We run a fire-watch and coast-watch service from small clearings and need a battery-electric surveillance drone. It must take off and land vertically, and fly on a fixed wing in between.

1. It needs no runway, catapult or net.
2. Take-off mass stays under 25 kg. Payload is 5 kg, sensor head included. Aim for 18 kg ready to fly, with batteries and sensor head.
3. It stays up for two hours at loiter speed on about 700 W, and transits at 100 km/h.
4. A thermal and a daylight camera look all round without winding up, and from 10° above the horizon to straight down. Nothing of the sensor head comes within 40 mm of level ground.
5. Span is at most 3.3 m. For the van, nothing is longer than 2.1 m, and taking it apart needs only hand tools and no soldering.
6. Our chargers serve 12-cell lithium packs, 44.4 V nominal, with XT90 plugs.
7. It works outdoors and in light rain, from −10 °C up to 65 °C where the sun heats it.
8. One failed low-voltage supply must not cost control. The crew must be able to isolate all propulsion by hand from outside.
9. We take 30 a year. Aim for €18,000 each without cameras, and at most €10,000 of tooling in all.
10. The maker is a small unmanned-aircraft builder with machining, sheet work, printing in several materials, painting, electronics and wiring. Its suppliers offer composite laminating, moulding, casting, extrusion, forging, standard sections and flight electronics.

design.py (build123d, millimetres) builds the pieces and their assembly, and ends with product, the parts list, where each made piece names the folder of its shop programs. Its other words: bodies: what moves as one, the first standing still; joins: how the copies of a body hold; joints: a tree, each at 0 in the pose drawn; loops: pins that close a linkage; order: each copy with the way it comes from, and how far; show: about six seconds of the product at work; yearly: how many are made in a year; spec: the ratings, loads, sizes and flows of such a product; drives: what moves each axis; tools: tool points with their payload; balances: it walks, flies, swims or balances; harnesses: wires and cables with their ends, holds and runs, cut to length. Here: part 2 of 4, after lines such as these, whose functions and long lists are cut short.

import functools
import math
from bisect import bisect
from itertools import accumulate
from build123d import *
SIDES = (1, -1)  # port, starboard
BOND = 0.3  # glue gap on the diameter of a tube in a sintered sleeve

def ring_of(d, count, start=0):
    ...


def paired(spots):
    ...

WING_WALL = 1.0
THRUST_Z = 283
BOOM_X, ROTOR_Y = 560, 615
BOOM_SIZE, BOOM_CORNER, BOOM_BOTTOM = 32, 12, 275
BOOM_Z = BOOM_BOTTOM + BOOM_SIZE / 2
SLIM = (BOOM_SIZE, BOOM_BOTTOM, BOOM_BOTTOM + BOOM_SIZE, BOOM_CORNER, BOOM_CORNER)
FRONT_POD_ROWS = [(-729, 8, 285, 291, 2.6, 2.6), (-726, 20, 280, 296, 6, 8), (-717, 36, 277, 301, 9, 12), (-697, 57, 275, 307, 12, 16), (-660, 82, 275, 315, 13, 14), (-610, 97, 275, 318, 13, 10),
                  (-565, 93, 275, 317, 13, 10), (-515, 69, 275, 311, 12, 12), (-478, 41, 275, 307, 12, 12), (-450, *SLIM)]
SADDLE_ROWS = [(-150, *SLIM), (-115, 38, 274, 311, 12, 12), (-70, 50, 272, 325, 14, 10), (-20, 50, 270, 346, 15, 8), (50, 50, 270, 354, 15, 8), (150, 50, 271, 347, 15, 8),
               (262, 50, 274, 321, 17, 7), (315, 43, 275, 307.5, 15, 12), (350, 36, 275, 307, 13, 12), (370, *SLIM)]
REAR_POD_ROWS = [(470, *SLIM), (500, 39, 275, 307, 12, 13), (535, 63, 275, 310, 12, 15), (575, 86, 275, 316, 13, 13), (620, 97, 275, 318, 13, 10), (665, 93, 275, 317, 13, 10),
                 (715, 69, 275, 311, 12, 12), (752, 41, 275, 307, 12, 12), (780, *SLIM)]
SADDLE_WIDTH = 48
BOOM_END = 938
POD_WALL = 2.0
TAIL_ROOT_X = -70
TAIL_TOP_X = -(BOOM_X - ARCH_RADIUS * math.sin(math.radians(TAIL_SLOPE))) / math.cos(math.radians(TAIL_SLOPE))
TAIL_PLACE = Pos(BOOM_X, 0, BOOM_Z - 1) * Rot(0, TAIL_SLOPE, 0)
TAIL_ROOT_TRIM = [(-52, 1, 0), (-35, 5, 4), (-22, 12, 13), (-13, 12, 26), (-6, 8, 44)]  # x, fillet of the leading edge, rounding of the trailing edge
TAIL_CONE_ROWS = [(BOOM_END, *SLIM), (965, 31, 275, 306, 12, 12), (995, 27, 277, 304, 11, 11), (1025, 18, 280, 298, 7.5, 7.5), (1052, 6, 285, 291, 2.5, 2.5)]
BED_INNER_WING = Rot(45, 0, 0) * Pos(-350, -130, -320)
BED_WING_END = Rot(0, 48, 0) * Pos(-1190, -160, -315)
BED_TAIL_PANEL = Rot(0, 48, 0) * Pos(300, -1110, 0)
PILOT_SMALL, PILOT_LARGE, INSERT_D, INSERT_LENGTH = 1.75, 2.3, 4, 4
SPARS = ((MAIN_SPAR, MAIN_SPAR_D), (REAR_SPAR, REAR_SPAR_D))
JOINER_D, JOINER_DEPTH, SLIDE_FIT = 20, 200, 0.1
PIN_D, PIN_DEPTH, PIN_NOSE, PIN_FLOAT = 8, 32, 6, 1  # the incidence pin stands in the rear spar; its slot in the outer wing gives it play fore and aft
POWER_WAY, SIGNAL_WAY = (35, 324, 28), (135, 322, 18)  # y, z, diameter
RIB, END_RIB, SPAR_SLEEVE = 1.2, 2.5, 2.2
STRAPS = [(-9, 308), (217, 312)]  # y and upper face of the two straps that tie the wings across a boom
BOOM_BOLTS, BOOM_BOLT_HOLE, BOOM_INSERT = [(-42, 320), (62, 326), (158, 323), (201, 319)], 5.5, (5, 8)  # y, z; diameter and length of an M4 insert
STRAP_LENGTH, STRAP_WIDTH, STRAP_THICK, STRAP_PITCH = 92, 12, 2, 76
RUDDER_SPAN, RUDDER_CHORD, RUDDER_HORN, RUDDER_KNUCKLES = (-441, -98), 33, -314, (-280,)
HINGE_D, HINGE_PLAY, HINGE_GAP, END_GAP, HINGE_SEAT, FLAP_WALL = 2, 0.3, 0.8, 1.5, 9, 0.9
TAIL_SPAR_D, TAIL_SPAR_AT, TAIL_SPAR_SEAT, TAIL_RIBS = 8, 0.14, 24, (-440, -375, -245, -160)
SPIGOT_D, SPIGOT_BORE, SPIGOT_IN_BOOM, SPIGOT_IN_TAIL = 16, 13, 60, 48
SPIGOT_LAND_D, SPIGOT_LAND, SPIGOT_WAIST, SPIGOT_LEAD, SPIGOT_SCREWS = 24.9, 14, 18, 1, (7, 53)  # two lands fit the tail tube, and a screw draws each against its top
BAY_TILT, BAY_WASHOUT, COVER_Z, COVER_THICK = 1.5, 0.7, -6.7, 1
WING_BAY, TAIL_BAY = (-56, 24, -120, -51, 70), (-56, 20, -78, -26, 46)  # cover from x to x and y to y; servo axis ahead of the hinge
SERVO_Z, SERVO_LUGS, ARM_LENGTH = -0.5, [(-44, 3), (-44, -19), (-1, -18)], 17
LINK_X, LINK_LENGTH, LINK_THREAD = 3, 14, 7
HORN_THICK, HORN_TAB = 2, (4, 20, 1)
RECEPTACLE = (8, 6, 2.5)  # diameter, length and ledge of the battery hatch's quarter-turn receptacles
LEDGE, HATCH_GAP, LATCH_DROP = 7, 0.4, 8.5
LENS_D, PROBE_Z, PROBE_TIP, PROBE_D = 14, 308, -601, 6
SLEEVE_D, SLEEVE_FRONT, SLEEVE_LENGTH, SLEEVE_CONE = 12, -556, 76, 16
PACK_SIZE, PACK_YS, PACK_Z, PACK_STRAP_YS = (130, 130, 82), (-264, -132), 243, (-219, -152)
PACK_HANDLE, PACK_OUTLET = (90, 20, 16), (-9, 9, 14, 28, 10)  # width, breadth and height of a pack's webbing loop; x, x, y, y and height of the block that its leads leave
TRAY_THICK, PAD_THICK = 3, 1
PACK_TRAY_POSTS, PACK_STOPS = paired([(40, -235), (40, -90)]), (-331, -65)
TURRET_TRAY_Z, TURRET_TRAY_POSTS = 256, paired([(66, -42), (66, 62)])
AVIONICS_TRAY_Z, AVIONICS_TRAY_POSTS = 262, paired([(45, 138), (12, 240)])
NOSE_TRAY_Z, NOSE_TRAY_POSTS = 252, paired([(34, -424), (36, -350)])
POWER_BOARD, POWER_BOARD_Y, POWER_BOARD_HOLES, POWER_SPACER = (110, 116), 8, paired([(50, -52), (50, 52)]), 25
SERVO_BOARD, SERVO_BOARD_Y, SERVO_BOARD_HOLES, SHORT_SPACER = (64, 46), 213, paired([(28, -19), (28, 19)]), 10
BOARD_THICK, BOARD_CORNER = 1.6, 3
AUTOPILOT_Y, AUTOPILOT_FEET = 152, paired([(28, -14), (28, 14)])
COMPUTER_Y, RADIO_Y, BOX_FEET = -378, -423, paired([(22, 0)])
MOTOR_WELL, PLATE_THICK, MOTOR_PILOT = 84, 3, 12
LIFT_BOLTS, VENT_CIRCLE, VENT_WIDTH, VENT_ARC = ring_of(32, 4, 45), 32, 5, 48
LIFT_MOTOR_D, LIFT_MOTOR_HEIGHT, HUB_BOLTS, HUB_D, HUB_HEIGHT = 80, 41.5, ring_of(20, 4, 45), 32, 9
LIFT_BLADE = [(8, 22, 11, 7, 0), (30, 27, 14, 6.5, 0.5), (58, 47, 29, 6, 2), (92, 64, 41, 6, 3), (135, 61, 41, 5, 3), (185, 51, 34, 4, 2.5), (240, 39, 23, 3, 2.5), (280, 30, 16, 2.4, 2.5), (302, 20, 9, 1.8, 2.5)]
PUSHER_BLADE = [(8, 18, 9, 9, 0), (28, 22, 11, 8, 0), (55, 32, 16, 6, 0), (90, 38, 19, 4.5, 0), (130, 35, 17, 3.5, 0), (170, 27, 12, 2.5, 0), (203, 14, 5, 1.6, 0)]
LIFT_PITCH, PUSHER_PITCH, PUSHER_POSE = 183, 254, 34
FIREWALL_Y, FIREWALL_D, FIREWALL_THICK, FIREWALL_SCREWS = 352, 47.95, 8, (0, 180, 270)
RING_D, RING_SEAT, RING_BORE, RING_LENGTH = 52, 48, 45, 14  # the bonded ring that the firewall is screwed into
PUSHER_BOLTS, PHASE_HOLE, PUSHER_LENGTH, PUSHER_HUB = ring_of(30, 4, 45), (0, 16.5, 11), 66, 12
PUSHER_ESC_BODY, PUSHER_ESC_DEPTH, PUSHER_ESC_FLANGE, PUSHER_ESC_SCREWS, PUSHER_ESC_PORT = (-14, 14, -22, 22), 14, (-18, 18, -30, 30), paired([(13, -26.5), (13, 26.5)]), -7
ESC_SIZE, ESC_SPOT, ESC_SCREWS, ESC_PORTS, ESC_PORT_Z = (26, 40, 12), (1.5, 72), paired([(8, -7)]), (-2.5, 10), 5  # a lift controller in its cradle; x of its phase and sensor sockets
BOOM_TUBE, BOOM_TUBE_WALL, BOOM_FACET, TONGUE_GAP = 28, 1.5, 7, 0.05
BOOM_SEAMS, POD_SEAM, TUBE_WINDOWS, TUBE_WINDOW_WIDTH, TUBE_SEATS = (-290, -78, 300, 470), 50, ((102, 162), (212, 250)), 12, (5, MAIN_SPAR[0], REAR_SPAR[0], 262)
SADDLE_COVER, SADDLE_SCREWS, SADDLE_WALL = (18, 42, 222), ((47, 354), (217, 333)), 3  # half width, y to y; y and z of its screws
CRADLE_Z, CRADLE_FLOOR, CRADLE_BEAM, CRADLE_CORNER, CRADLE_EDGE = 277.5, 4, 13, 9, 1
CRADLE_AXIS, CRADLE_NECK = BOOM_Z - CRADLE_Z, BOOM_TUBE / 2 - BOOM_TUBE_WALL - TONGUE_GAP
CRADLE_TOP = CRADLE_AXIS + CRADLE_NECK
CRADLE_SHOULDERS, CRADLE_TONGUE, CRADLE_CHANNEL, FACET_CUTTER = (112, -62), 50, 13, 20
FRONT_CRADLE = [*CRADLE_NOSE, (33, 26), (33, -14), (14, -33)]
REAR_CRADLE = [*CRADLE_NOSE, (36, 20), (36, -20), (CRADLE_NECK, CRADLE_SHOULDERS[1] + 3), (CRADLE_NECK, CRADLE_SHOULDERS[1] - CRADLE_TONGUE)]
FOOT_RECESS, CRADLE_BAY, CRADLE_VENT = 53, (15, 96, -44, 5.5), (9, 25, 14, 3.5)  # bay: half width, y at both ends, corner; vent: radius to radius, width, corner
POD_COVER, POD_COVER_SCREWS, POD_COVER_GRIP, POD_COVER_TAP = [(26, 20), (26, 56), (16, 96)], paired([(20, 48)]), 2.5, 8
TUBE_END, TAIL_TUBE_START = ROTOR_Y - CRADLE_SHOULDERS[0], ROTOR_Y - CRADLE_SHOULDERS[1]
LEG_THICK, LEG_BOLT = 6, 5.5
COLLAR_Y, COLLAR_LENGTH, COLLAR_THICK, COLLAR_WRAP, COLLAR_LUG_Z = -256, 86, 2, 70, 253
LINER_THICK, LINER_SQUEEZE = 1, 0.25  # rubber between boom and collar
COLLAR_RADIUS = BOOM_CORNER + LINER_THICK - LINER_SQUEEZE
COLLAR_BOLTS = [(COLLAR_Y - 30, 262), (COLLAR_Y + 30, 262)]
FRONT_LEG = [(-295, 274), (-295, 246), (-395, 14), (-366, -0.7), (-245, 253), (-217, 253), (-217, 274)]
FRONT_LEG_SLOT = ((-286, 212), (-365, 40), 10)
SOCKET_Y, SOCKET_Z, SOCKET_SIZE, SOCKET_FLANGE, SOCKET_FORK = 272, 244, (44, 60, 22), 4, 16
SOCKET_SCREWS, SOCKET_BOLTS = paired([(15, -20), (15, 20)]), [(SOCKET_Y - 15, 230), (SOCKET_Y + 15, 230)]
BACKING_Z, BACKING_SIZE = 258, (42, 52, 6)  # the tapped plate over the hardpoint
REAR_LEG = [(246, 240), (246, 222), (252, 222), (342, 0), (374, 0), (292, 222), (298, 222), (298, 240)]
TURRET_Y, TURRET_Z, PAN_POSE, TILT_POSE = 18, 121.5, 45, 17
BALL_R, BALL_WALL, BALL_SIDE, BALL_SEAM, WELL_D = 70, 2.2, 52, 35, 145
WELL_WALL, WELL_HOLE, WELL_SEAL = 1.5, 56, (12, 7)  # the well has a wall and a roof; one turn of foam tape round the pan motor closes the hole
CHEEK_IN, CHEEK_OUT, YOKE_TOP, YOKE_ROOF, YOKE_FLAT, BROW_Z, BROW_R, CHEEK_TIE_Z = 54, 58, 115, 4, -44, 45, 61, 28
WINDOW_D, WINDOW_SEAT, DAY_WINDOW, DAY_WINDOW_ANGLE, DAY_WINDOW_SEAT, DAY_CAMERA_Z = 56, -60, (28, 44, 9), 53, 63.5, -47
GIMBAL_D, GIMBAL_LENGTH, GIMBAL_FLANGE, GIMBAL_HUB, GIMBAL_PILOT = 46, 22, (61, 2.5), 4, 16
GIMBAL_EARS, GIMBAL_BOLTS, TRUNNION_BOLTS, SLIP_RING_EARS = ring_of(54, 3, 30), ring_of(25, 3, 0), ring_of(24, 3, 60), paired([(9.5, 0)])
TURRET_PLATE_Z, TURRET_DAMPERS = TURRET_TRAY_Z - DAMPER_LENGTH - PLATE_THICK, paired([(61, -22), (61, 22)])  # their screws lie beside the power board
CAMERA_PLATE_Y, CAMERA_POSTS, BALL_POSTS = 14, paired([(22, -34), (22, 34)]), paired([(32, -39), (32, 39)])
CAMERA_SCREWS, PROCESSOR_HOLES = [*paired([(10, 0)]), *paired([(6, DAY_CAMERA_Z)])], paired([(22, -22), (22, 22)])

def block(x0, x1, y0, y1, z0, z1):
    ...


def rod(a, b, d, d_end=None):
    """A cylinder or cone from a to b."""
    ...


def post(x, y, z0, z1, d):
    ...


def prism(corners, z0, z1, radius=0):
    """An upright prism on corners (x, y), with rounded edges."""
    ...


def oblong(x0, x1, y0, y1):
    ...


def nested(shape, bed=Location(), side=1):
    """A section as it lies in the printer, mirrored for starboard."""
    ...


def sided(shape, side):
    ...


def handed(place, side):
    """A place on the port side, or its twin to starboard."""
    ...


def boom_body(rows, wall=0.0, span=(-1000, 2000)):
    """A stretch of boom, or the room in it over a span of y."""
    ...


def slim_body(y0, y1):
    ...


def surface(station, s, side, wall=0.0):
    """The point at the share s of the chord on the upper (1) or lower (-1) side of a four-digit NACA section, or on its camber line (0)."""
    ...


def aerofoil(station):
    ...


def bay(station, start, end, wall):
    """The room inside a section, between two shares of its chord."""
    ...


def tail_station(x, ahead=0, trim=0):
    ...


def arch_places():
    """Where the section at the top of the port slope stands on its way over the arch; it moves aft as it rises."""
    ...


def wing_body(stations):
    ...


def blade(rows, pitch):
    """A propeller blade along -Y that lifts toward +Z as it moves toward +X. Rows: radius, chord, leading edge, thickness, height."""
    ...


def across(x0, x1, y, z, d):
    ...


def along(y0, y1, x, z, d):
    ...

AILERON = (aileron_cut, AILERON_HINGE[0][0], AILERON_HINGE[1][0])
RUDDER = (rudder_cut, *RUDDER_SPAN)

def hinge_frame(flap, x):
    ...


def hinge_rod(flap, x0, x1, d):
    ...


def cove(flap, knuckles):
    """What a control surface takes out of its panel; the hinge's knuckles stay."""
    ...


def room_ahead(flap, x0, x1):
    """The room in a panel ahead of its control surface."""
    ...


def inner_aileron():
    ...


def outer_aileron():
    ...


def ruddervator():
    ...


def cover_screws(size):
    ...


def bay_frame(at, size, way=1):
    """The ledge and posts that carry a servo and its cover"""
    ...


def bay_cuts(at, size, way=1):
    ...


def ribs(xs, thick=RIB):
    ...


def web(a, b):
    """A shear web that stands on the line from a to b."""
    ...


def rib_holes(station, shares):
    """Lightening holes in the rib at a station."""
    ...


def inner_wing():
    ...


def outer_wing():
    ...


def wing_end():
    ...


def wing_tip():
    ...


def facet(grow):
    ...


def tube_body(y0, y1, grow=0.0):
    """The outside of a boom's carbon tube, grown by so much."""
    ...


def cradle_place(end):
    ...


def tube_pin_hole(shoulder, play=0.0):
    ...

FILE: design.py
def carbon_tube(y0, y1, cuts):
    with BuildPart() as spar:
        add(tube_body(y0, y1))
        add([tube_body(y0, y1, -BOOM_TUBE_WALL), *cuts], mode=Mode.SUBTRACT)
    return spar.part


def make_boom_tube():
    half = TUBE_WINDOW_WIDTH / 2
    windows = [prism(oblong(-half, half, *ends), BOOM_Z, SLIM[2], half - 0.5) for ends in TUBE_WINDOWS]
    return carbon_tube(-TUBE_END, TUBE_END, windows + [cradle_place(end) * tube_pin_hole(CRADLE_SHOULDERS[0], 0.1) for end in SIDES])


def tail_screw_holes(d):
    return [post(0, BOOM_END - SPIGOT_IN_BOOM + y, BOOM_Z, SLIM[2] + 1, d) for y in SPIGOT_SCREWS]


def make_tail_tube():
    return carbon_tube(TAIL_TUBE_START, BOOM_END, [cradle_place(1) * tube_pin_hole(CRADLE_SHOULDERS[1], 0.1), *tail_screw_holes(3.4)])


def cradle_outline(half):
    """The plan of a cradle; the corners of its tongues are rounded to lead in."""
    with BuildSketch() as plan:
        add(Face(Wire.make_polygon([(-x, y) for x, y in half] + half[::-1])))
        tips = [y + math.copysign(CRADLE_TONGUE, y) for y in CRADLE_SHOULDERS]
        fillet([v for v in plan.vertices() if round(v.Y) not in tips], CRADLE_CORNER)
        fillet([v for v in plan.vertices() if round(v.Y) in tips], 2)
    return plan.sketch.face()


def facet_cut(shoulder):
    """The upper facet on the +X side of a tongue, with the cutter's run-out."""
    reach, end = FACET_CUTTER / 2, shoulder + math.copysign(CRADLE_TONGUE + 1, shoulder)
    x, z = CRADLE_NECK + 1, CRADLE_TOP - facet(CRADLE_NECK - BOOM_TUBE / 2) - 1
    vee = Face(Wire.make_polygon([(x, shoulder, z), (x + reach + 1, shoulder, z + reach + 1), (x - reach - 1, shoulder, z + reach + 1)]))
    return [Solid.extrude(vee, (0, end - shoulder, 0)), Solid.make_cone(0, reach + 1, reach + 1, Plane((x, shoulder, z)))]


def cradle(half, shoulders):
    """It carries a lift motor and its controller, cools both, and leads the boom's bending round the motor's foot."""
    (bay, bay_front, bay_back, corner), (vent_in, vent_out, vent_width, vent_corner) = CRADLE_BAY, CRADLE_VENT
    over = Plane.XY.offset(CRADLE_AXIS)
    plan = cradle_outline(half)
    with BuildPart() as piece:
        extrude(plan, amount=CRADLE_TOP, dir=(0, 0, 1))
        chamfer(piece.faces().sort_by(Axis.Z)[0].edges(), CRADLE_EDGE)
        for y in shoulders:
            add([block(-20, 20, y, 3 * y, -1, CRADLE_AXIS - CRADLE_NECK), block(-CRADLE_CHANNEL / 2, CRADLE_CHANNEL / 2, 0, 3 * y, CRADLE_FLOOR, 30)], mode=Mode.SUBTRACT)
            for cut in facet_cut(y):
                add([sided(s, side) for s in (cut, cut.mirror(over)) for side in SIDES], mode=Mode.SUBTRACT)
            add(tube_pin_hole(y, 0.1), mode=Mode.SUBTRACT)
        add([post(0, 0, CRADLE_BEAM, 30, MOTOR_WELL), post(0, 0, CRADLE_FLOOR, 30, FOOT_RECESS),
             prism(oblong(-bay, bay, bay_back if len(shoulders) > 1 else 0, bay_front), CRADLE_FLOOR, 30, corner)], mode=Mode.SUBTRACT)
        with BuildSketch():
            Circle(MOTOR_PILOT / 2)
            with Locations(*LIFT_BOLTS):
                Circle(2.25)
            with Locations(ESC_SPOT), Locations(*ESC_SCREWS):
                Circle(1.5)
            with PolarLocations((vent_in + vent_out) / 2, 4):
                RectangleRounded(vent_out - vent_in, vent_width, vent_corner)
        extrude(amount=CRADLE_FLOOR, mode=Mode.SUBTRACT)
        add([post(x, y, CRADLE_TOP - POD_COVER_TAP, 30, 3) for x, y in POD_COVER_SCREWS], mode=Mode.SUBTRACT)
    return piece.part


def make_front_cradle():
    return cradle(FRONT_CRADLE, CRADLE_SHOULDERS[:1])


def make_rear_cradle():
    return cradle(REAR_CRADLE, CRADLE_SHOULDERS)


POD_ROWS, POD_ROOMS = {-1: FRONT_POD_ROWS, 1: REAR_POD_ROWS}, {-1: (-724, -470), 1: (492, 760)}


def pod_cover_prism(end, grow):
    edge = [(x + grow, y + grow) for x, y in POD_COVER]
    return cradle_place(end) * prism(edge + [(-x, y) for x, y in edge[::-1]], CRADLE_TOP, 60, 4 + grow)


@functools.cache
def pod(end):
    """The fairing of a lift motor, with the slim boom behind it."""
    rows, y, last = POD_ROWS[end], end * ROTOR_Y, BOOM_END if end > 0 else BOOM_SEAMS[0]
    bores = [(BOOM_SEAMS[3] - 1, TUBE_END + 8), (TAIL_TUBE_START, last + 1)] if end > 0 else [(-TUBE_END, last + 1)]
    with BuildPart() as shell:
        add([boom_body(rows), slim_body(rows[-1][0], last)])
        add(boom_body(rows, POD_WALL, POD_ROOMS[end]), mode=Mode.SUBTRACT)
        add([post(0, y, BOOM_Z - 1, 340, MOTOR_WELL), pod_cover_prism(end, 0), *[tube_body(*ends, BOND / 2) for ends in bores]], mode=Mode.SUBTRACT)
        add([cradle_place(end) * tube_pin_hole(CRADLE_SHOULDERS[0], 1.5), *tail_screw_holes(7)], mode=Mode.SUBTRACT)
        with BuildSketch(Plane((0, y, BOOM_BOTTOM - 2))):
            for k in range(4):
                SlotArc(Edge.make_circle(VENT_CIRCLE / 2, start_angle=45 + 90 * k - VENT_ARC / 2, end_angle=45 + 90 * k + VENT_ARC / 2), VENT_WIDTH)
            with Locations(*LIFT_BOLTS):
                Circle(4.3)
        extrude(amount=6, mode=Mode.SUBTRACT)
    return shell.part


def pod_section(end, behind):
    """A pod is parted behind its motor, so that it closes over the cradle"""
    seam = end * ROTOR_Y + POD_SEAM
    whole = pod(end)
    with BuildPart() as section:
        add(whole)
        add(block(-60, 60, seam, seam + (400 if behind else -400), 260, 340), mode=Mode.INTERSECT)
    return section.part


def make_front_pod():
    return pod_section(-1, False)


def make_front_pod_taper():
    return pod_section(-1, True)


def make_rear_pod():
    return pod_section(1, False)


def make_rear_pod_taper():
    return pod_section(1, True)


def pod_cover(end):
    """The roof over a lift controller and its plugs"""
    rows, at = POD_ROWS[end], cradle_place(end)
    with BuildPart() as cover:
        add(pod_cover_prism(end, -HATCH_GAP))
        add(boom_body(rows, POD_WALL, POD_ROOMS[end]), mode=Mode.SUBTRACT)
        add([*[at * post(x, y, CRADLE_TOP, 50, 9.5) for x, y in POD_COVER_SCREWS], *[at * block(side * CRADLE_BAY[0], side * (CRADLE_BAY[0] + 2), 50, 86, CRADLE_TOP, 50) for side in SIDES]])
        add(boom_body(rows), mode=Mode.INTERSECT)
        add([at * post(0, 0, 0, 70, MOTOR_WELL), *[at * post(x, y, CRADLE_TOP + z, 70, d) for x, y in POD_COVER_SCREWS for z, d in ((-1, 3.4), (POD_COVER_GRIP, 6.4))]], mode=Mode.SUBTRACT)
    return cover.part


def make_front_pod_cover():
    return pod_cover(-1)


def make_rear_pod_cover():
    return pod_cover(1)


def saddle_cover_prism(grow):
    """The outer half of the saddle's wall, under its cover's outline."""
    half, y0, y1 = SADDLE_COVER
    return prism(oblong(-half - grow, half + grow, y0 - grow, y1 + grow), 326, 370, 6 + grow) - boom_body(SADDLE_ROWS, SADDLE_WALL / 2, (-125, 335))


@functools.cache
def boom_middle():
    """The boom between its pods, with the saddle that the spars pass through; the boom's plugs lie under its cover."""
    half, (reach, y0, y1) = SADDLE_WIDTH / 2, SADDLE_COVER
    with BuildPart() as room:
        add(boom_body(SADDLE_ROWS, SADDLE_WALL, (-125, 335)))
        add([*[block(-30, 30, y - 5, y + 5, 260, 312) for y in TUBE_SEATS], *[block(-30, 30, y - 7, y + 7, 260, 360) for y in BOOM_SEAMS[1:3]], *[post(0, y, z - 9, 360, 6) for y, z in SADDLE_SCREWS],
             *[across(-30, 30, *spar, d + 5) for spar, d in SPARS], *[across(-30, 30, *spot, BOOM_BOLT_HOLE + 4) for spot in BOOM_BOLTS]], mode=Mode.SUBTRACT)
    with BuildPart() as saddle:
        add([boom_body(SADDLE_ROWS), slim_body(BOOM_SEAMS[0], SADDLE_ROWS[0][0]), slim_body(SADDLE_ROWS[-1][0], BOOM_SEAMS[3])])
        add([block(side * half, side * 40, -140, 360, 260, 370) for side in SIDES], mode=Mode.SUBTRACT)  # flats for the wing roots
        add(room.solids(), mode=Mode.SUBTRACT)
        add(saddle_cover_prism(0), mode=Mode.SUBTRACT)
        add(prism(oblong(2 - reach, reach - 2, y0 + 10, y1 - 10), 329, 370, 4) - boom_body(SADDLE_ROWS, SADDLE_WALL + 1, (-125, 335)), mode=Mode.SUBTRACT)
        add([tube_body(BOOM_SEAMS[0] - 1, BOOM_SEAMS[3] + 1, BOND / 2), *[post(0, y, z - 8, 360, PILOT_SMALL) for y, z in SADDLE_SCREWS],
             *[block(-2, 2, y - 6, y + 6, 274.5, 280) for y in TUBE_SEATS[:3]], post(0, 20, 260, 276, 2),  # limber holes and drain
             *[across(-30, 30, *spar, d + BOND) for spar, d in SPARS], *[across(-30, 30, *spot, BOOM_BOLT_HOLE) for spot in BOOM_BOLTS],
             *[rod((side * (half - 1), *spar), (side * (half + 1), *spar), d, d + 4) for side in SIDES for spar, d in SPARS],  # lead-ins
             across(-30, 30, *POWER_WAY), across(-30, 30, *SIGNAL_WAY), *[block(-30, 30, y - STRAP_WIDTH / 2 - 0.3, y + STRAP_WIDTH / 2 + 0.3, z - STRAP_THICK - 0.3, z + 0.3) for y, z in STRAPS]], mode=Mode.SUBTRACT)
    return saddle.part


def make_saddle_cover():
    with BuildPart() as cover:
        add(saddle_cover_prism(-HATCH_GAP))
        add(boom_body(SADDLE_ROWS), mode=Mode.INTERSECT)
        add([post(0, y, z - 0.8, z + 0.8, 5.5) for y, z in SADDLE_SCREWS])
        add([post(0, y, z - 4, z + 2, 2.6) for y, z in SADDLE_SCREWS], mode=Mode.SUBTRACT)
    return cover.part


def boom_section(y0, y1):
    with BuildPart() as section:
        add(boom_middle())
        add(block(-40, 40, y0, y1, 260, 370), mode=Mode.INTERSECT)
    return section.part


def make_front_boom_sleeve():
    return boom_section(*BOOM_SEAMS[:2])


def make_boom_saddle():
    return boom_section(*BOOM_SEAMS[1:3])


def make_rear_boom_sleeve():
    return boom_section(*BOOM_SEAMS[2:])


# ---------------------------------------------------------------- tail

TAIL_SPAR = [surface(tail_station(x), TAIL_SPAR_AT, 0) for x in (TAIL_TOP_X - TAIL_SPAR_SEAT, TAIL_ROOT_X + TAIL_SPAR_SEAT)]


def tail_spar_rod(d, more):
    a, b = TAIL_SPAR
    return rod(a - (b - a).normalized() * more, b + (b - a).normalized() * more, d)


@functools.cache
def tail_panel():
    at = hinge_frame(RUDDER, RUDDER_HORN)
    with BuildPart() as room:
        add([room_ahead(RUDDER, TAIL_RIBS[0], TAIL_ROOT_X - END_RIB), Solid.make_loft([bay(tail_station(x), 0.025, 0.93, WING_WALL) for x in (TAIL_TOP_X + END_RIB, RUDDER_SPAN[0] - 1.5)], ruled=True)])
        add([*ribs(TAIL_RIBS[1:]), web(*TAIL_SPAR), tail_spar_rod(TAIL_SPAR_D + SPAR_SLEEVE, 0), *bay_frame(at, TAIL_BAY, -1), hinge_rod(RUDDER, RUDDER_SPAN[0] - HINGE_SEAT - 2, RUDDER_SPAN[0], 5.5)], mode=Mode.SUBTRACT)
    with BuildPart() as panel:
        add(wing_body([tail_station(TAIL_TOP_X), tail_station(TAIL_ROOT_X)]))
        add(cove(RUDDER, RUDDER_KNUCKLES), mode=Mode.SUBTRACT)
        add(room.solids(), mode=Mode.SUBTRACT)
        add([tail_spar_rod(TAIL_SPAR_D + BOND, 0), hinge_rod(RUDDER, RUDDER_SPAN[0] - HINGE_SEAT, TAIL_ROOT_X + 1, HINGE_D + HINGE_PLAY), *bay_cuts(at, TAIL_BAY, -1),
             *[hole for x in (TAIL_TOP_X, *TAIL_RIBS, TAIL_ROOT_X) for hole in rib_holes(tail_station(x), (0.06, 0.34, 0.52))]], mode=Mode.SUBTRACT)
    return panel.part


@functools.cache
def tail_root():
    """The corner in which the tail's slope meets the boom."""
    floor = BOOM_END + SPIGOT_IN_TAIL
    with BuildPart() as corner:
        add([TAIL_PLACE * wing_body([tail_station(TAIL_ROOT_X), *[tail_station(*row) for row in TAIL_ROOT_TRIM]]), Pos(BOOM_X, 0, 0) * boom_body(TAIL_CONE_ROWS)])
        add([TAIL_PLACE * s for s in (Solid.make_loft([bay(tail_station(x), 0.21, end, 1.8) for x, end in ((TAIL_ROOT_X + END_RIB, 0.72), (-25, 0.45))], ruled=True),
                                      tail_spar_rod(TAIL_SPAR_D + BOND, 0.5), *rib_holes(tail_station(TAIL_ROOT_X), (0.34, 0.52)))], mode=Mode.SUBTRACT)
        add([along(BOOM_END - 1, floor, BOOM_X, BOOM_Z, SPIGOT_D + BOND), along(floor - 1, floor + 14, BOOM_X, BOOM_Z, SPIGOT_BORE),
             rod((BOOM_X, floor + 6, BOOM_Z), (TAIL_PLACE * Pos(-28, floor + 20, 0)).position, 10)], mode=Mode.SUBTRACT)
    return corner.part


def make_tail_arch():
    station, ends = tail_station(TAIL_TOP_X), [handed(TAIL_PLACE, side) for side in SIDES]
    both = lambda shapes: [at * sided(s, side) for at, side in zip(ends, SIDES) for s in shapes]
    with BuildPart() as room:
        add(Solid.make_loft([at * bay(station, 0.025, 0.92, 1.1) for at in arch_places()]))
        add(both([block(TAIL_TOP_X - END_RIB, TAIL_TOP_X + 5, 1000, 1400, -20, 20), tail_spar_rod(TAIL_SPAR_D + 11, 2.5)]), mode=Mode.SUBTRACT)
    with BuildPart() as arch:
        add(Solid.make_loft([at * aerofoil(station) for at in arch_places()]))
        add(room.solids(), mode=Mode.SUBTRACT)
        add(both([tail_spar_rod(TAIL_SPAR_D + BOND, 0.5), *rib_holes(station, (0.34, 0.52))]), mode=Mode.SUBTRACT)
    return arch.part


# ---------------------------------------------------------------- port and starboard sections

def make_port_inner_wing():
    return nested(inner_wing(), BED_INNER_WING)


def make_starboard_inner_wing():
    return nested(inner_wing(), BED_INNER_WING, side=-1)


def make_port_outer_wing():
    return nested(outer_wing())


def make_starboard_outer_wing():
    return nested(outer_wing(), side=-1)


def make_port_wing_end():
    return nested(wing_end(), BED_WING_END)


def make_starboard_wing_end():
    return nested(wing_end(), BED_WING_END, side=-1)


def make_port_wing_tip():
    return nested(wing_tip())


def make_starboard_wing_tip():
    return nested(wing_tip(), side=-1)


def make_port_inner_aileron():
    return nested(inner_aileron())


def make_starboard_inner_aileron():
    return nested(inner_aileron(), side=-1)


def make_port_outer_aileron():
    return nested(outer_aileron())


def make_starboard_outer_aileron():
    return nested(outer_aileron(), side=-1)


def make_port_tail_panel():
    return nested(tail_panel(), BED_TAIL_PANEL)


def make_starboard_tail_panel():
    return nested(tail_panel(), BED_TAIL_PANEL, side=-1)


def make_port_tail_root():
    return nested(tail_root())


def make_starboard_tail_root():
    return nested(tail_root(), side=-1)


def make_port_ruddervator():
    return nested(ruddervator())


def make_starboard_ruddervator():
    return nested(ruddervator(), side=-1)


# ---------------------------------------------------------------- turret shells

TILT_MOTOR_PLACE = Pos(CHEEK_IN - GIMBAL_HUB, 0, 0) * Rot(0, -90, 0)
TRUNNION_PLACE = Pos(-CHEEK_OUT, 0, 0) * Rot(0, 90, 0)
DAY_WINDOW_PLACE = Rot(90 + DAY_WINDOW_ANGLE, 0, 0) * Pos(0, 0, DAY_WINDOW_SEAT)
BEARING = (12, 21, 5)  # 6801
BEARING_JOURNAL, BEARING_SEAT = BEARING[0] - 0.02, BEARING[1] - 0.02  # f6 and N7: the trunnion slides in the inner ring, and the tilt motor locates the ball
HOUSING_D, HOUSING_LENGTH, HOUSING_BORE = 24, 6.5, 18.5
WINDOW_OPENING, WINDOW_SEAL, BEZEL_D, BEZEL_HEIGHT = 50, 0.5, 62, 3.8
BALL_GAP, BALL_GASKET = 1, 1.5  # the back seats on the front's bosses, and leaves this gap for the foam
BALL_RIM = math.sqrt(BALL_R ** 2 - (BALL_SEAM + BALL_GAP) ** 2)
CAP_SCREW, CAP_HOOK_Z, CAP_LAP = (67.3, 104), -20, 3  # a cap is pushed up under its hook and takes one screw, at x and z
TILT_RANGE, STOP_MARGIN = (-20, 90), 3
STOP_PIN, STOP_RADIUS, STOP_ANGLE, STOP_DEPTH = (3, 12), 29, 65, 2  # a pin in the cheek runs in a groove of the ball
STOP_SPOT = ring_of(2 * STOP_RADIUS, 1, STOP_ANGLE)[0]
BACK_WALL, BACK_BORE, BACK_FLOOR, BACK_REBATE, BACK_GRIP, BACK_HOLES = 1.2, 92.5, 68, 2.8, 2.5, (3.3, 6.3)  # the aluminium back is the sealed ball's heat sink, and balances the lenses
WEIGHT_D, WEIGHT_THICK, WEIGHT_SPOTS = 20, 16.8, paired([(10.5, 46)])  # two counterweights, seated on heat paste, balance the day camera and lead the camera plate's heat into the back
CHIP, CHIP_PAD, WEIGHT_PAD = 28, 7, 1.5  # width of the processor's chip; free thickness of the gap pads under it and on the counterweights
CAP_TOP, CAP_DROP = YOKE_TOP - YOKE_ROOF - 0.4, 28  # a cap is open above, and slides down out of the well


def sphere(radius, z=0):
    return Pos(0, 0, z) * Rot(0, 90, 0) * Rot(0, 0, 90) * Solid.make_sphere(radius)


def capsule(radius, top):
    """The turret's outline: a drum that ends in a half ball."""
    with BuildPart() as body:
        with BuildSketch(Plane.YZ):
            with BuildLine():
                Polyline((radius, 0), (radius, top), (0, top), (0, -radius))
                RadiusArc((0, -radius), (radius, 0), -radius)
            make_face()
        revolve(axis=Axis.Z)
    return body.part


def make_yoke():
    with BuildPart() as room:
        add(capsule(BALL_R - BALL_WALL, YOKE_TOP - YOKE_ROOF) & block(-CHEEK_IN, CHEEK_IN, YOKE_FLAT + BALL_WALL, 80, BROW_Z, YOKE_TOP))
        add([s & block(-CHEEK_IN, CHEEK_IN, -80, y, BROW_Z, YOKE_TOP) for s, y in ((sphere(BALL_R + 2), 80), (sphere(BROW_R - BALL_WALL, BROW_Z), -30))])
        add(block(-CHEEK_IN, CHEEK_IN, -80, 80, -80, BROW_Z))
    with BuildPart() as yoke:
        add(capsule(BALL_R, YOKE_TOP) & block(-CHEEK_OUT, CHEEK_OUT, YOKE_FLAT, 80, -80, YOKE_TOP))
        add(sphere(BROW_R, BROW_Z) & block(-CHEEK_IN, CHEEK_IN, -80, YOKE_FLAT + 1, BROW_Z, YOKE_TOP))
        add([block(-CHEEK_OUT - 1, CHEEK_OUT + 1, -33, 33, 92, 98), post(0, 0, YOKE_TOP - YOKE_ROOF, YOKE_TOP, 2 * BALL_R) & block(-80, 80, YOKE_FLAT, 80, 0, YOKE_TOP)])  # registers and roof for the caps
        hook = block(CHEEK_IN + 3, CHEEK_OUT + 4.6, -6, 6, CAP_HOOK_Z - CAP_LAP, CAP_HOOK_Z + 3.3) - block(CHEEK_OUT, CHEEK_OUT + 2.6, -7, 7, -40, CAP_HOOK_Z + 0.3)
        add([sided(s, side) for side in SIDES for s in (hook, across(CHEEK_IN, CAP_SCREW[0] - 2, 0, CAP_SCREW[1], 7))])
        add([across(side * (CHEEK_IN + 1), side * BALL_R, 0, CAP_SCREW[1], PILOT_LARGE) for side in SIDES], mode=Mode.SUBTRACT)
        add(across(STOP_DEPTH - BALL_SIDE - STOP_PIN[1], -CHEEK_IN, *STOP_SPOT, 8))
        add(across(-BALL_R, -BALL_SIDE, *STOP_SPOT, STOP_PIN[0] + BOND), mode=Mode.SUBTRACT)
        add(room.solids(), mode=Mode.SUBTRACT)
        with BuildSketch(Plane.XY.offset(YOKE_TOP), Plane(TILT_MOTOR_PLACE)):
            Circle(GIMBAL_PILOT / 2 + 0.15)
            with Locations(*GIMBAL_BOLTS):
                Circle(1.7)
        extrude(amount=-10, mode=Mode.SUBTRACT)
        with BuildSketch(Plane(TRUNNION_PLACE)):
            Circle(7.15)
            with Locations(*TRUNNION_BOLTS):
                Circle(INSERT_D / 2)
        extrude(amount=5, mode=Mode.SUBTRACT)
        add([across(side * 50, side * 60, 0, 80, 20) for side in SIDES], mode=Mode.SUBTRACT)  # cable way
        add([block(-60, -50, side * 2, side * 4, CHEEK_TIE_Z - 2, CHEEK_TIE_Z + 2) for side in SIDES], mode=Mode.SUBTRACT)  # slots for a cable tie
        add(block(CHEEK_IN - 1, CHEEK_IN + 2.2, -GIMBAL_PILOT / 2 - 0.15, GIMBAL_PILOT / 2 + 0.15, -BALL_R, 0), mode=Mode.SUBTRACT)  # way in for the motor's pilot
    return yoke.part


def make_cheek_cap():
    seat, z = CAP_SCREW
    with BuildPart() as room:
        add(capsule(BALL_R - BALL_WALL, YOKE_TOP))
        add([across(seat - 2, BALL_R, 0, z, 9.5), block(CHEEK_OUT + 0.3, CHEEK_OUT + 2.3, -40, 40, CAP_HOOK_Z - 6, CAP_HOOK_Z)], mode=Mode.SUBTRACT)
    with BuildPart() as cap:
        add(capsule(BALL_R, CAP_TOP))
        add([*room.solids(), across(seat - 3, BALL_R, 0, z, 3.3), across(seat, BALL_R + 1, 0, z, 6.1)], mode=Mode.SUBTRACT)
        split(bisect_by=Plane.YZ.offset(CHEEK_OUT))
    return cap.part


def stop_groove(wall=0):
    """The stop pin's groove in the ball's side, or the rib that it lies in."""
    first, last = STOP_ANGLE - TILT_RANGE[1] - STOP_MARGIN, STOP_ANGLE - TILT_RANGE[0] + STOP_MARGIN
    with BuildPart() as groove:
        with BuildSketch(Plane.YZ.offset(-BALL_SIDE)):
            SlotArc(Edge.make_circle(STOP_RADIUS, start_angle=first, end_angle=last), STOP_PIN[0] + 1.6 + 2 * wall)
        extrude(amount=STOP_DEPTH + 1 + wall)
    return groove.part


def day_pane(grow, z0, z1):
    w, h, r = DAY_WINDOW
    return prism(oblong(-w / 2 - grow, w / 2 + grow, -h / 2 - grow, h / 2 + grow), z0, z1, r + grow)

def make_ball_front():
    side, seat = BALL_SIDE, HOUSING_LENGTH - BALL_SIDE
    with BuildPart() as room:
        add(sphere(BALL_R - BALL_WALL) & block(2.5 - side, side - 2.5, -80, 80, -80, 80))
        add([across(44, side, 0, 0, GIMBAL_FLANGE[0] + 5), across(-side, seat + 1.5, 0, 0, HOUSING_D + 6), stop_groove(1.5),
             along(-75, WINDOW_SEAT + 4, 0, 0, WINDOW_D + 4), DAY_WINDOW_PLACE * day_pane(2, -2, 10),
             *[TILT_MOTOR_PLACE * post(x, y, 0, 12, 7) for x, y in GIMBAL_EARS], *[along(-70, CAMERA_PLATE_Y, x, z, 7) for x, z in CAMERA_POSTS], *[along(-60, 60, x, z, 7) for x, z in BALL_POSTS]], mode=Mode.SUBTRACT)
    with BuildPart() as ball:
        add([sphere(BALL_R) & block(-side, side, -80, BALL_SEAM, -80, 80), along(WINDOW_SEAT - BEZEL_HEIGHT, WINDOW_SEAT, 0, 0, BEZEL_D)])
        add(room.solids(), mode=Mode.SUBTRACT)
        add([along(-80, WINDOW_SEAT, 0, 0, WINDOW_D + 1), along(-80, -50, 0, 0, WINDOW_OPENING), DAY_WINDOW_PLACE * day_pane(0.5, 0, 10), DAY_WINDOW_PLACE * day_pane(-2, -4, 1),
             TILT_MOTOR_PLACE * post(0, 0, -5, GIMBAL_FLANGE[1], GIMBAL_FLANGE[0] + 0.6), TILT_MOTOR_PLACE * post(0, 0, 0, 14, GIMBAL_D + BOND), *[TILT_MOTOR_PLACE * post(x, y, 0, 13, PILOT_LARGE) for x, y in GIMBAL_EARS],
             across(-side - 1, seat, 0, 0, HOUSING_D + BOND), across(-side, -40, 0, 0, BEARING[1]), stop_groove(),
             *[along(y - 10, y + 1, x, z, PILOT_LARGE) for y, spots in ((CAMERA_PLATE_Y, CAMERA_POSTS), (BALL_SEAM, BALL_POSTS)) for x, z in spots]], mode=Mode.SUBTRACT)
    return ball.part


def make_ball_back():
    with BuildSketch() as hollow:
        Circle(BALL_R - BACK_WALL)
        Rectangle(BACK_BORE, 2 * BACK_FLOOR, mode=Mode.INTERSECT)
    with BuildPart() as back:
        with BuildSketch():
            Circle(BALL_R)
            with Locations((0, BALL_SEAM + BALL_GAP)):
                Rectangle(BALL_R, BALL_R, align=Align.MIN, mode=Mode.INTERSECT)
            with Locations((0, BALL_SEAM)):
                Rectangle(BALL_RIM - BACK_REBATE, BALL_GAP, align=Align.MIN)
            add(hollow.sketch, mode=Mode.SUBTRACT)
        revolve(axis=Axis.Y)
        add([block(side * x, side * BALL_R, 0, y, -80, 80) for side in SIDES for x, y in ((BALL_SIDE, BALL_R), (BALL_SIDE - BACK_REBATE, BALL_SEAM + BALL_GAP))], mode=Mode.SUBTRACT)
        add([along(y, 70, x, z, d) for x, z in BALL_POSTS for y, d in zip((BALL_SEAM - 1, BALL_SEAM + BACK_GRIP), BACK_HOLES)], mode=Mode.SUBTRACT)
    return back.part


def make_ball_gasket():
    with BuildPart() as gasket:
        with BuildSketch(Plane.XZ.offset(-BALL_SEAM)):
            Circle(BALL_RIM)
            Rectangle(2 * BALL_SIDE, 2 * BALL_R, mode=Mode.INTERSECT)
            offset(amount=-2.5, mode=Mode.SUBTRACT)
        extrude(amount=-BALL_GASKET)
    return gasket.part


# ---------------------------------------------------------------- plates, trays and legs

def plate(corners, radius, thick, holes=(), slots=(), windows=()):
    """A flat piece. Holes: (places, diameter); slots: (from, to, width); windows: (x, y, width, height, radius)."""
    with BuildPart() as piece:
        with BuildSketch() as outline:
            add(Face(Wire.make_polygon(corners)))
            fillet(outline.vertices(), radius)
            for spots, d in holes:
                with Locations(*spots):
                    Circle(d / 2, mode=Mode.SUBTRACT)
            for a, b, width in slots:
                SlotCenterPoint((Vector(a) + Vector(b)) / 2, b, width, mode=Mode.SUBTRACT)
            for x, y, *size in windows:
                with Locations((x, y)):
                    RectangleRounded(*size, mode=Mode.SUBTRACT)
        extrude(amount=thick, dir=(0, 0, 1))
    return piece.part


def disc(d, thick, holes):
    with BuildPart() as piece:
        with BuildSketch():
            Circle(d / 2)
            for spots, hole in holes:
                with Locations(*spots):
                    Circle(hole / 2, mode=Mode.SUBTRACT)
        extrude(amount=thick)
    return piece.part


def aft(spots, y):
    return [(u, v + y) for u, v in spots]


CENTRE = [(0, 0)]
STOP_TAB, SUNK_HEAD, PACK_WINDOW = 40, 6.8, (50, 90, 10)


def make_pack_tray():
    with BuildPart() as tray:
        add(plate(oblong(-59, 59, PACK_STOPS[0] - 12, PACK_STOPS[1] + 8), 9, TRAY_THICK, windows=[*[(0, y, STOP_TAB + 0.6, TRAY_THICK + 0.2, 0.3) for y in PACK_STOPS], *[(0, y, *PACK_WINDOW) for y in PACK_YS]]))
        with Locations(*[(x, y, TRAY_THICK) for x, y in PACK_TRAY_POSTS]):
            CounterSinkHole(1.7, SUNK_HEAD / 2, counter_sink_angle=90)
    return tray.part


def make_pack_pad():
    return plate(oblong(-57, 57, -60, 60), 6, PAD_THICK, windows=[(0, 0, *PACK_WINDOW)])


def make_pack_stop():
    return plate([(-STOP_TAB / 2, -TRAY_THICK), (STOP_TAB / 2, -TRAY_THICK), (STOP_TAB / 2, 0), (45, 0), (35, 40), (-35, 40), (-45, 0), (-STOP_TAB / 2, 0)], 0.3, TRAY_THICK, windows=[(0, 20, 44, 18, 8)])


def make_turret_tray():
    return plate(oblong(-72, 72, -52, 67), 5, TRAY_THICK, [(TURRET_TRAY_POSTS + aft(TURRET_DAMPERS, TURRET_Y) + aft(POWER_BOARD_HOLES, POWER_BOARD_Y), 3.4), ([(0, TURRET_Y)], WELL_HOLE)])


def make_avionics_tray():
    return plate([(-52, 131), (52, 131), (35, 236), (17, 245), (-17, 245), (-35, 236)], 6, TRAY_THICK, [(AVIONICS_TRAY_POSTS + aft(AUTOPILOT_FEET, AUTOPILOT_Y) + aft(SERVO_BOARD_HOLES, SERVO_BOARD_Y), 3.4)],
                 windows=[(0, y, 34, 28, 6) for y in (AUTOPILOT_Y + 2, SERVO_BOARD_Y)])


def make_nose_tray():
    return plate([(-37.5, -441), (37.5, -441), (44, -344), (-44, -344)], 5, TRAY_THICK, [(NOSE_TRAY_POSTS + aft(BOX_FEET, COMPUTER_Y) + aft(BOX_FEET, RADIO_Y), 3.4)], windows=[(0, COMPUTER_Y, 26, 30, 6)])


def make_turret_plate():
    x, y = (v + 6 for v in TURRET_DAMPERS[2])
    outline = [(x, -y), (x, y), (0, 38), (-x, y), (-x, -y), (0, -38)]
    return plate(outline, 6, PLATE_THICK, [(TURRET_DAMPERS, 3.4), (CENTRE, GIMBAL_D + BOND), (GIMBAL_EARS, 3)], windows=[(side * 46, 0, 22, 26, 6) for side in SIDES])


def make_camera_plate():
    half = [(11, DAY_CAMERA_Z - 5), (11, -39), (27, -39), (27, 39), (17, 55)]
    return plate([*half, *[(-x, y) for x, y in half[::-1]]], 4, PLATE_THICK, [(CAMERA_POSTS + CAMERA_SCREWS + PROCESSOR_HOLES, 3.4), (WEIGHT_SPOTS, 4.5)],
                 windows=[(0, -27, 26, 14, 5), (0, 29, 11, 8, 3)])


def make_leg_backing_plate():
    width, length, thick = BACKING_SIZE
    return plate(oblong(-width / 2, width / 2, -length / 2, length / 2), 5, thick, [(SOCKET_SCREWS, 4)], windows=[(0, 0, 24, 26, 6)])


def make_rotor_clamp():
    return disc(HUB_D - 2, 2, [(HUB_BOLTS, 3.4), (CENTRE, 8)])


def make_wing_strap():
    return plate(oblong(-STRAP_LENGTH / 2, STRAP_LENGTH / 2, -STRAP_WIDTH / 2, STRAP_WIDTH / 2), 3, STRAP_THICK, [(paired([(STRAP_PITCH / 2, 0)]), 3.6)])


def servo_cover(size):
    return plate(oblong(*size[:4]), 2, COVER_THICK, [(cover_screws(size), 2.6)], [((0, -size[4] - 8), (0, -size[4] + 8), 4)])


def make_wing_servo_cover():
    return servo_cover(WING_BAY)


def make_tail_servo_cover():
    return servo_cover(TAIL_BAY)


def make_horn():
    y0, y1, top = HORN_TAB
    return plate([(y0, top), (y0, -6), (-4.5, -ARM_LENGTH), (-2, -ARM_LENGTH - 4), (3, -ARM_LENGTH - 4), (y1, -4), (y1, top)], 1, HORN_THICK, [([(0, -ARM_LENGTH)], 2.1)])


def make_front_leg():
    return plate(FRONT_LEG, 2, LEG_THICK, [(COLLAR_BOLTS, LEG_BOLT)], [FRONT_LEG_SLOT])


def make_rear_leg():
    return plate(REAR_LEG, 2, LEG_THICK, [(SOCKET_BOLTS, LEG_BOLT)])


COLLAR_FLAT = ((BOOM_SIZE / 2 - BOOM_CORNER) + COLLAR_RADIUS * math.cos(math.radians(COLLAR_WRAP)) - 2 * COLLAR_THICK * (1 - math.cos(math.radians(COLLAR_WRAP))) - LEG_THICK / 2) / math.sin(math.radians(COLLAR_WRAP))
COLLAR_NECK = -(BOOM_SIZE / 2 - BOOM_CORNER) - (COLLAR_RADIUS + 2 * COLLAR_THICK) * math.sin(math.radians(COLLAR_WRAP)) - COLLAR_FLAT * math.cos(math.radians(COLLAR_WRAP))


def make_leg_collar():
    """A strap round the boom, whose two lugs close on the leg; its origin lies on the boom's axis."""
    flat, middle = BOOM_SIZE / 2 - BOOM_CORNER, COLLAR_RADIUS + COLLAR_THICK / 2
    with BuildPart() as collar:
        with BuildSketch(Plane.XZ):
            with BuildLine():
                ends = []
                for shift in (-COLLAR_THICK / 2, COLLAR_THICK / 2):
                    top = Line((0, flat + middle + shift), (flat, flat + middle + shift))
                    shoulder = JernArc(top @ 1, top % 1, middle + shift, -90)
                    flank = Line(shoulder @ 1, shoulder @ 1 + (0, -2 * flat))
                    wrap = JernArc(flank @ 1, flank % 1, middle + shift, -COLLAR_WRAP)
                    land = Line(wrap @ 1, wrap @ 1 + (wrap % 1) * COLLAR_FLAT)
                    neck = JernArc(land @ 1, land % 1, 1.5 * COLLAR_THICK - shift, COLLAR_WRAP)
                    lug = Line(neck @ 1, ((neck @ 1).X, COLLAR_LUG_Z - BOOM_Z))
                    ends.append((top @ 0, lug @ 1))
                for a, b in zip(*ends):
                    Line(a, b)
            make_face()
        extrude(amount=COLLAR_LENGTH / 2, both=True)
        mirror(about=Plane.YZ)
        add([across(-10, 10, y - COLLAR_Y, z - BOOM_Z, LEG_BOLT) for y, z in COLLAR_BOLTS], mode=Mode.SUBTRACT)
    return collar.part


def make_collar_liner():
    with BuildPart() as liner:
        with BuildSketch(Plane.XZ.offset(-COLLAR_LENGTH / 2)):
            RectangleRounded(BOOM_SIZE + 2 * LINER_THICK, BOOM_SIZE + 2 * LINER_THICK, BOOM_CORNER + LINER_THICK)
            RectangleRounded(BOOM_SIZE, BOOM_SIZE, BOOM_CORNER, mode=Mode.SUBTRACT)
        extrude(amount=75)
    return liner.part


def make_leg_socket():
    """The fork of the rear leg; it stands on the face that bears on the fuselage."""
    width, length, height = SOCKET_SIZE
    with BuildPart() as socket:
        with BuildSketch():
            RectangleRounded(width, length, 4)
            with Locations(*SOCKET_SCREWS):
                Circle(2.25, mode=Mode.SUBTRACT)
        extrude(amount=SOCKET_FLANGE)
        with BuildSketch(Plane.XY.offset(SOCKET_FLANGE)):
            Rectangle(SOCKET_FORK, length)
            Rectangle(LEG_THICK + 0.1, length, mode=Mode.SUBTRACT)
        extrude(amount=height - SOCKET_FLANGE)
        with BuildSketch(Plane.YZ):
            with Locations(*[(y - SOCKET_Y, SOCKET_Z - z) for y, z in SOCKET_BOLTS]):
                Circle(LEG_BOLT / 2)
        extrude(amount=width, both=True, mode=Mode.SUBTRACT)
    return socket.part


# ---------------------------------------------------------------- turned and sawn pieces

def turned(profile, cuts=()):
    """A profile (radius, z) revolved about Z, less some holes."""
    with BuildPart() as piece:
        with BuildSketch(Plane.XZ):
            add(Face(Wire.make_polygon(profile)))
        revolve(axis=Axis.Z)
        if cuts:
            add(list(cuts), mode=Mode.SUBTRACT)
    return piece.part


FIREWALL_PLACE = Plane((0, FIREWALL_Y, THRUST_Z), (-1, 0, 0), (0, 1, 0)).location
FIREWALL_TAP = 9
TRUNNION_FLANGE, TRUNNION_NECK, TRUNNION_BORE = (31, 2), (14, CHEEK_OUT - BALL_SIDE), 8
TRUNNION_END = TRUNNION_NECK[1] + BEARING[2] + 1


def make_firewall():
    r, bore, t = FIREWALL_D / 2, MOTOR_PILOT / 2, FIREWALL_THICK
    radial = [Rot(0, 0, angle) * across(r - FIREWALL_TAP, r + 1, 0, t / 2, 3) for angle in FIREWALL_SCREWS]
    return turned([(bore, 0), (r - 0.5, 0), (r, 0.5), (r, t), (bore, t)], [*[post(x, y, 0, t, 4.5) for x, y in PUSHER_BOLTS], post(*PHASE_HOLE[:2], 0, t, PHASE_HOLE[2]), *radial])


def make_firewall_ring():
    """It stands on its aft end; the firewall seats on its shoulder."""
    r, seat = RING_D / 2, RING_SEAT / 2
    return turned([(seat + 0.5, 0), (r, 0), (r, RING_LENGTH), (RING_BORE / 2, RING_LENGTH), (RING_BORE / 2, FIREWALL_THICK), (seat, FIREWALL_THICK), (seat, 0.5)],
                  [Rot(0, 0, angle) * across(seat - 1, r + 1, 0, FIREWALL_THICK / 2, 3.4) for angle in FIREWALL_SCREWS])


def make_counterweight():
    return tube(WEIGHT_D, 4, WEIGHT_THICK)


def make_trunnion():
    (flange, thick), (neck, shoulder), r, bore = TRUNNION_FLANGE, TRUNNION_NECK, BEARING_JOURNAL / 2, TRUNNION_BORE / 2
    return turned([(bore, -thick), (flange / 2, -thick), (flange / 2, 0), (neck / 2, 0), (neck / 2, shoulder), (r, shoulder), (r, TRUNNION_END - 0.5), (r - 0.5, TRUNNION_END), (bore, TRUNNION_END)],
                  [post(x, y, -thick, 0, 3.4) for x, y in TRUNNION_BOLTS])


def make_bearing_housing():
    r, seat, floor = HOUSING_D / 2, BEARING_SEAT / 2, BEARING[2]
    return turned([(seat + 0.4, 0), (r, 0), (r, HOUSING_LENGTH), (HOUSING_BORE / 2, HOUSING_LENGTH), (HOUSING_BORE / 2, floor), (seat, floor), (seat, 0.4)])


def make_probe_sleeve():
    bore = PROBE_D / 2 + 0.1
    return turned([(bore, 0), (SLEEVE_D / 2, 0), (SLEEVE_D / 2, SLEEVE_LENGTH - SLEEVE_CONE), (bore + 1, SLEEVE_LENGTH), (bore, SLEEVE_LENGTH)])


def tube(d, bore, length, cuts=()):
    return turned([(bore / 2, 0), (d / 2, 0), (d / 2, length), (bore / 2, length)], cuts)


def make_tail_spigot():
    bore, r, land, end = SPIGOT_BORE / 2, SPIGOT_D / 2, SPIGOT_LAND_D / 2, SPIGOT_IN_BOOM + SPIGOT_IN_TAIL
    waist = [(land, SPIGOT_LAND), (SPIGOT_WAIST / 2, SPIGOT_LAND), (SPIGOT_WAIST / 2, SPIGOT_IN_BOOM - SPIGOT_LAND), (land, SPIGOT_IN_BOOM - SPIGOT_LAND)]
    return turned([(bore, 0), (land - SPIGOT_LEAD, 0), (land, SPIGOT_LEAD), *waist, (land, SPIGOT_IN_BOOM), (r, SPIGOT_IN_BOOM), (r, end), (bore, end)], [along(0, 20, 0, z, 3) for z in SPIGOT_SCREWS])


def make_incidence_pin():
    r, length = (PIN_D - SLIDE_FIT) / 2, 2 * PIN_DEPTH
    return turned([(0, 0), (r - 0.5, 0), (r, 0.5), (r, length - PIN_NOSE), (r / 3, length), (0, length)])


HINGE_WIRES = {"Aileron": (AILERON, AILERON[1] - HINGE_SEAT + 0.5, 668), "Ruddervator": (RUDDER, RUDDER[1] - HINGE_SEAT + 0.5, 396)}  # where it starts, and its length


def make_aileron_hinge_wire():
    return tube(HINGE_D, 0, HINGE_WIRES["Aileron"][2])


def make_ruddervator_hinge_wire():
    return tube(HINGE_D, 0, HINGE_WIRES["Ruddervator"][2])


def pushrod_length(size):
    return size[4] - 2 * (LINK_LENGTH - LINK_THREAD)


def make_aileron_pushrod():
    return tube(2, 0, pushrod_length(WING_BAY))


def make_ruddervator_pushrod():
    return tube(2, 0, pushrod_length(TAIL_BAY))


# ---------------------------------------------------------------- circuit boards

def board(size, holes):
    return plate(oblong(-size[0] / 2, size[0] / 2, -size[1] / 2, size[1] / 2), BOARD_CORNER, BOARD_THICK, [(holes, 3.2)])


def make_power_board():
    return board(POWER_BOARD, POWER_BOARD_HOLES)


def make_servo_board():
    return board(SERVO_BOARD, SERVO_BOARD_HOLES)


# ---------------------------------------------------------------- bought units

def unit(bodies, cuts=()):
    with BuildPart() as piece:
        add(list(bodies))
        if cuts:
            add(list(cuts), mode=Mode.SUBTRACT)
    return piece.part


def sockets(spots, top):
    """Upright JST GH sockets: (x, y, pins)."""
    return [block(x - 0.625 * pins - 0.9, x + 0.625 * pins + 0.9, y - 2.3, y + 2.3, top - 3.2, top + 1) for x, y, pins in spots]


AUTOPILOT_TOP, COMPUTER_TOP, RADIO_TOP, PROCESSOR_TOP = 20, 20, 13, 6.6
AUTOPILOT_PORTS = {"power1": (-12, -13, 6), "power2": (12, -13, 6), "telem": (-14, 0, 5), "switch": (1, 0, 3), "can1": (15, 0, 4), "pwm": (-8, 13, 10), "can2": (14, 13, 4)}
COMPUTER_PORTS = {"power": (21, 18, 4), "telem": (-20, 18, 7), "turret": (3, 18, 5), "radio": (-2, -18, 6), "camera": (-21, -18, 3)}
RADIO_PORT, AERIAL_PORTS, GIMBAL_PORT = (-2, -6, 6), paired([(21, 8)]), (0, 17, 4)
PROCESSOR_PORTS = {"tilt": (12, 0, 4), "thermal": (0, -15, 6), "day": (0, 15, 7)}
PROCESSOR_FEED = (-8, 0, PROCESSOR_TOP)  # an upright CLIK-Mate socket, 2 A a pin


def stator(base, bolts, d, z0, z1, teeth):
    """An outrunner's foot, bearing tube and wound teeth."""
    with BuildPart() as piece:
        add(turned([(4.03, 2), (0, 2), (0, -1.5), (MOTOR_PILOT / 2 - 0.1, -1.5), (MOTOR_PILOT / 2 - 0.1, 0), (base / 2, 0), (base / 2, 7.5), (11, 7.5), (11, z0), (d / 2 - 10, z0), (d / 2 - 10, z1), (11, z1), (11, z1 + 3), (4.03, z1 + 3)],
                   [post(x, y, 0, 7, 4) for x, y in bolts]))
        with BuildSketch(Plane.XY.offset(z0)):
            with PolarLocations(d / 2 - 6, teeth):
                Rectangle(11, 5)
        extrude(amount=z1 - z0)
    return piece.part


def bell(d, z0, height, boss, stub, cuts=()):
    """An outrunner's magnet bell with its shaft."""
    top, r = height - 3, d / 2
    return turned([(0, 3), (4, 3), (4, height - 8.5), (boss / 2, height - 8.5), (boss / 2, top - 2.5), (r - 4, top - 2.5), (r - 4, z0), (r, z0), (r, top - 1.5), (r - 1.5, top), (boss / 2, top), (boss / 2, height),
                   (4, height), (4, height + stub), (0, height + stub)], [*[post(x, y, top - 3, top + 1, r - boss / 2 - 8) for x, y in ring_of(r + boss / 2 - 4, 6)], *cuts])


def make_lift_stator():
    return stator(46, LIFT_BOLTS, LIFT_MOTOR_D - 9, 10, LIFT_MOTOR_HEIGHT - 11.5, 24)


def make_lift_bell():
    return bell(LIFT_MOTOR_D, 10, LIFT_MOTOR_HEIGHT, 30, 5, [post(x, y, LIFT_MOTOR_HEIGHT - 7, LIFT_MOTOR_HEIGHT, 3) for x, y in HUB_BOLTS])


def make_pusher_stator():
    return stator(46, PUSHER_BOLTS, 41, 14, PUSHER_LENGTH - 11.5, 12)


def make_pusher_bell():
    return bell(50, 10, PUSHER_LENGTH, 22, PUSHER_HUB + 13)


def propeller(rows, pitch, d, height, holes):
    with BuildPart() as piece:
        Cylinder(d / 2, height)
        add([Rot(0, 0, turn) * blade(rows, pitch) for turn in (0, 180)])
        add([post(0, 0, -height, height, 8.1), *[post(x, y, -height, height, 3.3) for x, y in holes]], mode=Mode.SUBTRACT)
    return piece.part


@functools.cache
def make_lift_propeller_ccw():
    return propeller(LIFT_BLADE, LIFT_PITCH, HUB_D, HUB_HEIGHT, HUB_BOLTS)


def make_lift_propeller_cw():
    # Neighbours turn against each other, so two of the four propellers are mirrored
    return nested(make_lift_propeller_ccw(), side=-1)


def make_pusher_propeller():
    """Left-handed, so that its drag tightens the nut."""
    return nested(propeller(PUSHER_BLADE, PUSHER_PITCH, 27, PUSHER_HUB, []), side=-1)


def make_motor_controller():
    """Its sockets face the motor, along -Y; its capacitor lies where the supply comes in."""
    w, length, h = ESC_SIZE
    ports = [block(x - wide / 2, x + wide / 2, -length / 2, deep - length / 2, ESC_PORT_Z - high / 2, ESC_PORT_Z + high / 2) for x, (wide, high, deep) in zip(ESC_PORTS, ((19.4, 8.4, 8.2), (3.2, 4.4, 2.7)))]
    return unit([prism(oblong(-w / 2, w / 2, -length / 2, length / 2), 0, h, 1), along(-3, length / 2, 0, h + 1, 16)], [*ports, *[post(x, y, 0, h, 3.4) for x, y in ESC_SCREWS]])


def make_pusher_controller():
    depth = PUSHER_ESC_DEPTH
    return unit([prism(oblong(*PUSHER_ESC_FLANGE), 0, 2, 4), prism(oblong(*PUSHER_ESC_BODY), -depth, 0, 2), across(-12.5, 12.5, 8, 2 - depth, 16), *[block(x - 0.6, x + 0.6, -22, 22, 2, 10) for x in range(-16, 17, 4)]],
                [*[post(x, y, -1, 3, 2.6) for x, y in PUSHER_ESC_SCREWS], block(-9.7, 9.7, PUSHER_ESC_PORT - 4.2, PUSHER_ESC_PORT + 4.2, -depth, 8.2 - depth)])


def make_battery_pack():
    (width, breadth, height), top = PACK_HANDLE, PACK_SIZE[2]
    with BuildPart() as pack:
        Box(*PACK_SIZE, align=(Align.CENTER, Align.CENTER, Align.MIN))
        fillet(pack.edges(), 6)
        with BuildSketch(Plane.XZ), Locations((0, top)):
            RectangleRounded(width, 2 * height, 12)
            RectangleRounded(width - 3, 2 * height - 3, 10.5, mode=Mode.SUBTRACT)
        extrude(amount=breadth / 2, both=True)
        add(block(*PACK_OUTLET[:4], top, top + PACK_OUTLET[4]))
    return pack.part


def make_quarter_turn_receptacle():
    d, length, ledge = RECEPTACLE
    return turned([(1.6, 0), (1.6, -ledge), (3.2, -ledge), (3.2, -length), (d / 2, -length), (d / 2, 0)], [block(-3.1, 3.1, -0.8, 0.8, -ledge, 0)])


def make_quarter_turn_stud():
    """Shut, its wing and cross pin lie along the airstream."""
    pin = -RECEPTACLE[2] - 0.6
    return unit([post(0, 0, pin - 1.6, 4, 3), post(0, 0, 4, 13, 6), along(-2.8, 2.8, 0, pin, 1.2), prism(oblong(-1, 1, -7, 7), 13, 18, 0.9)])
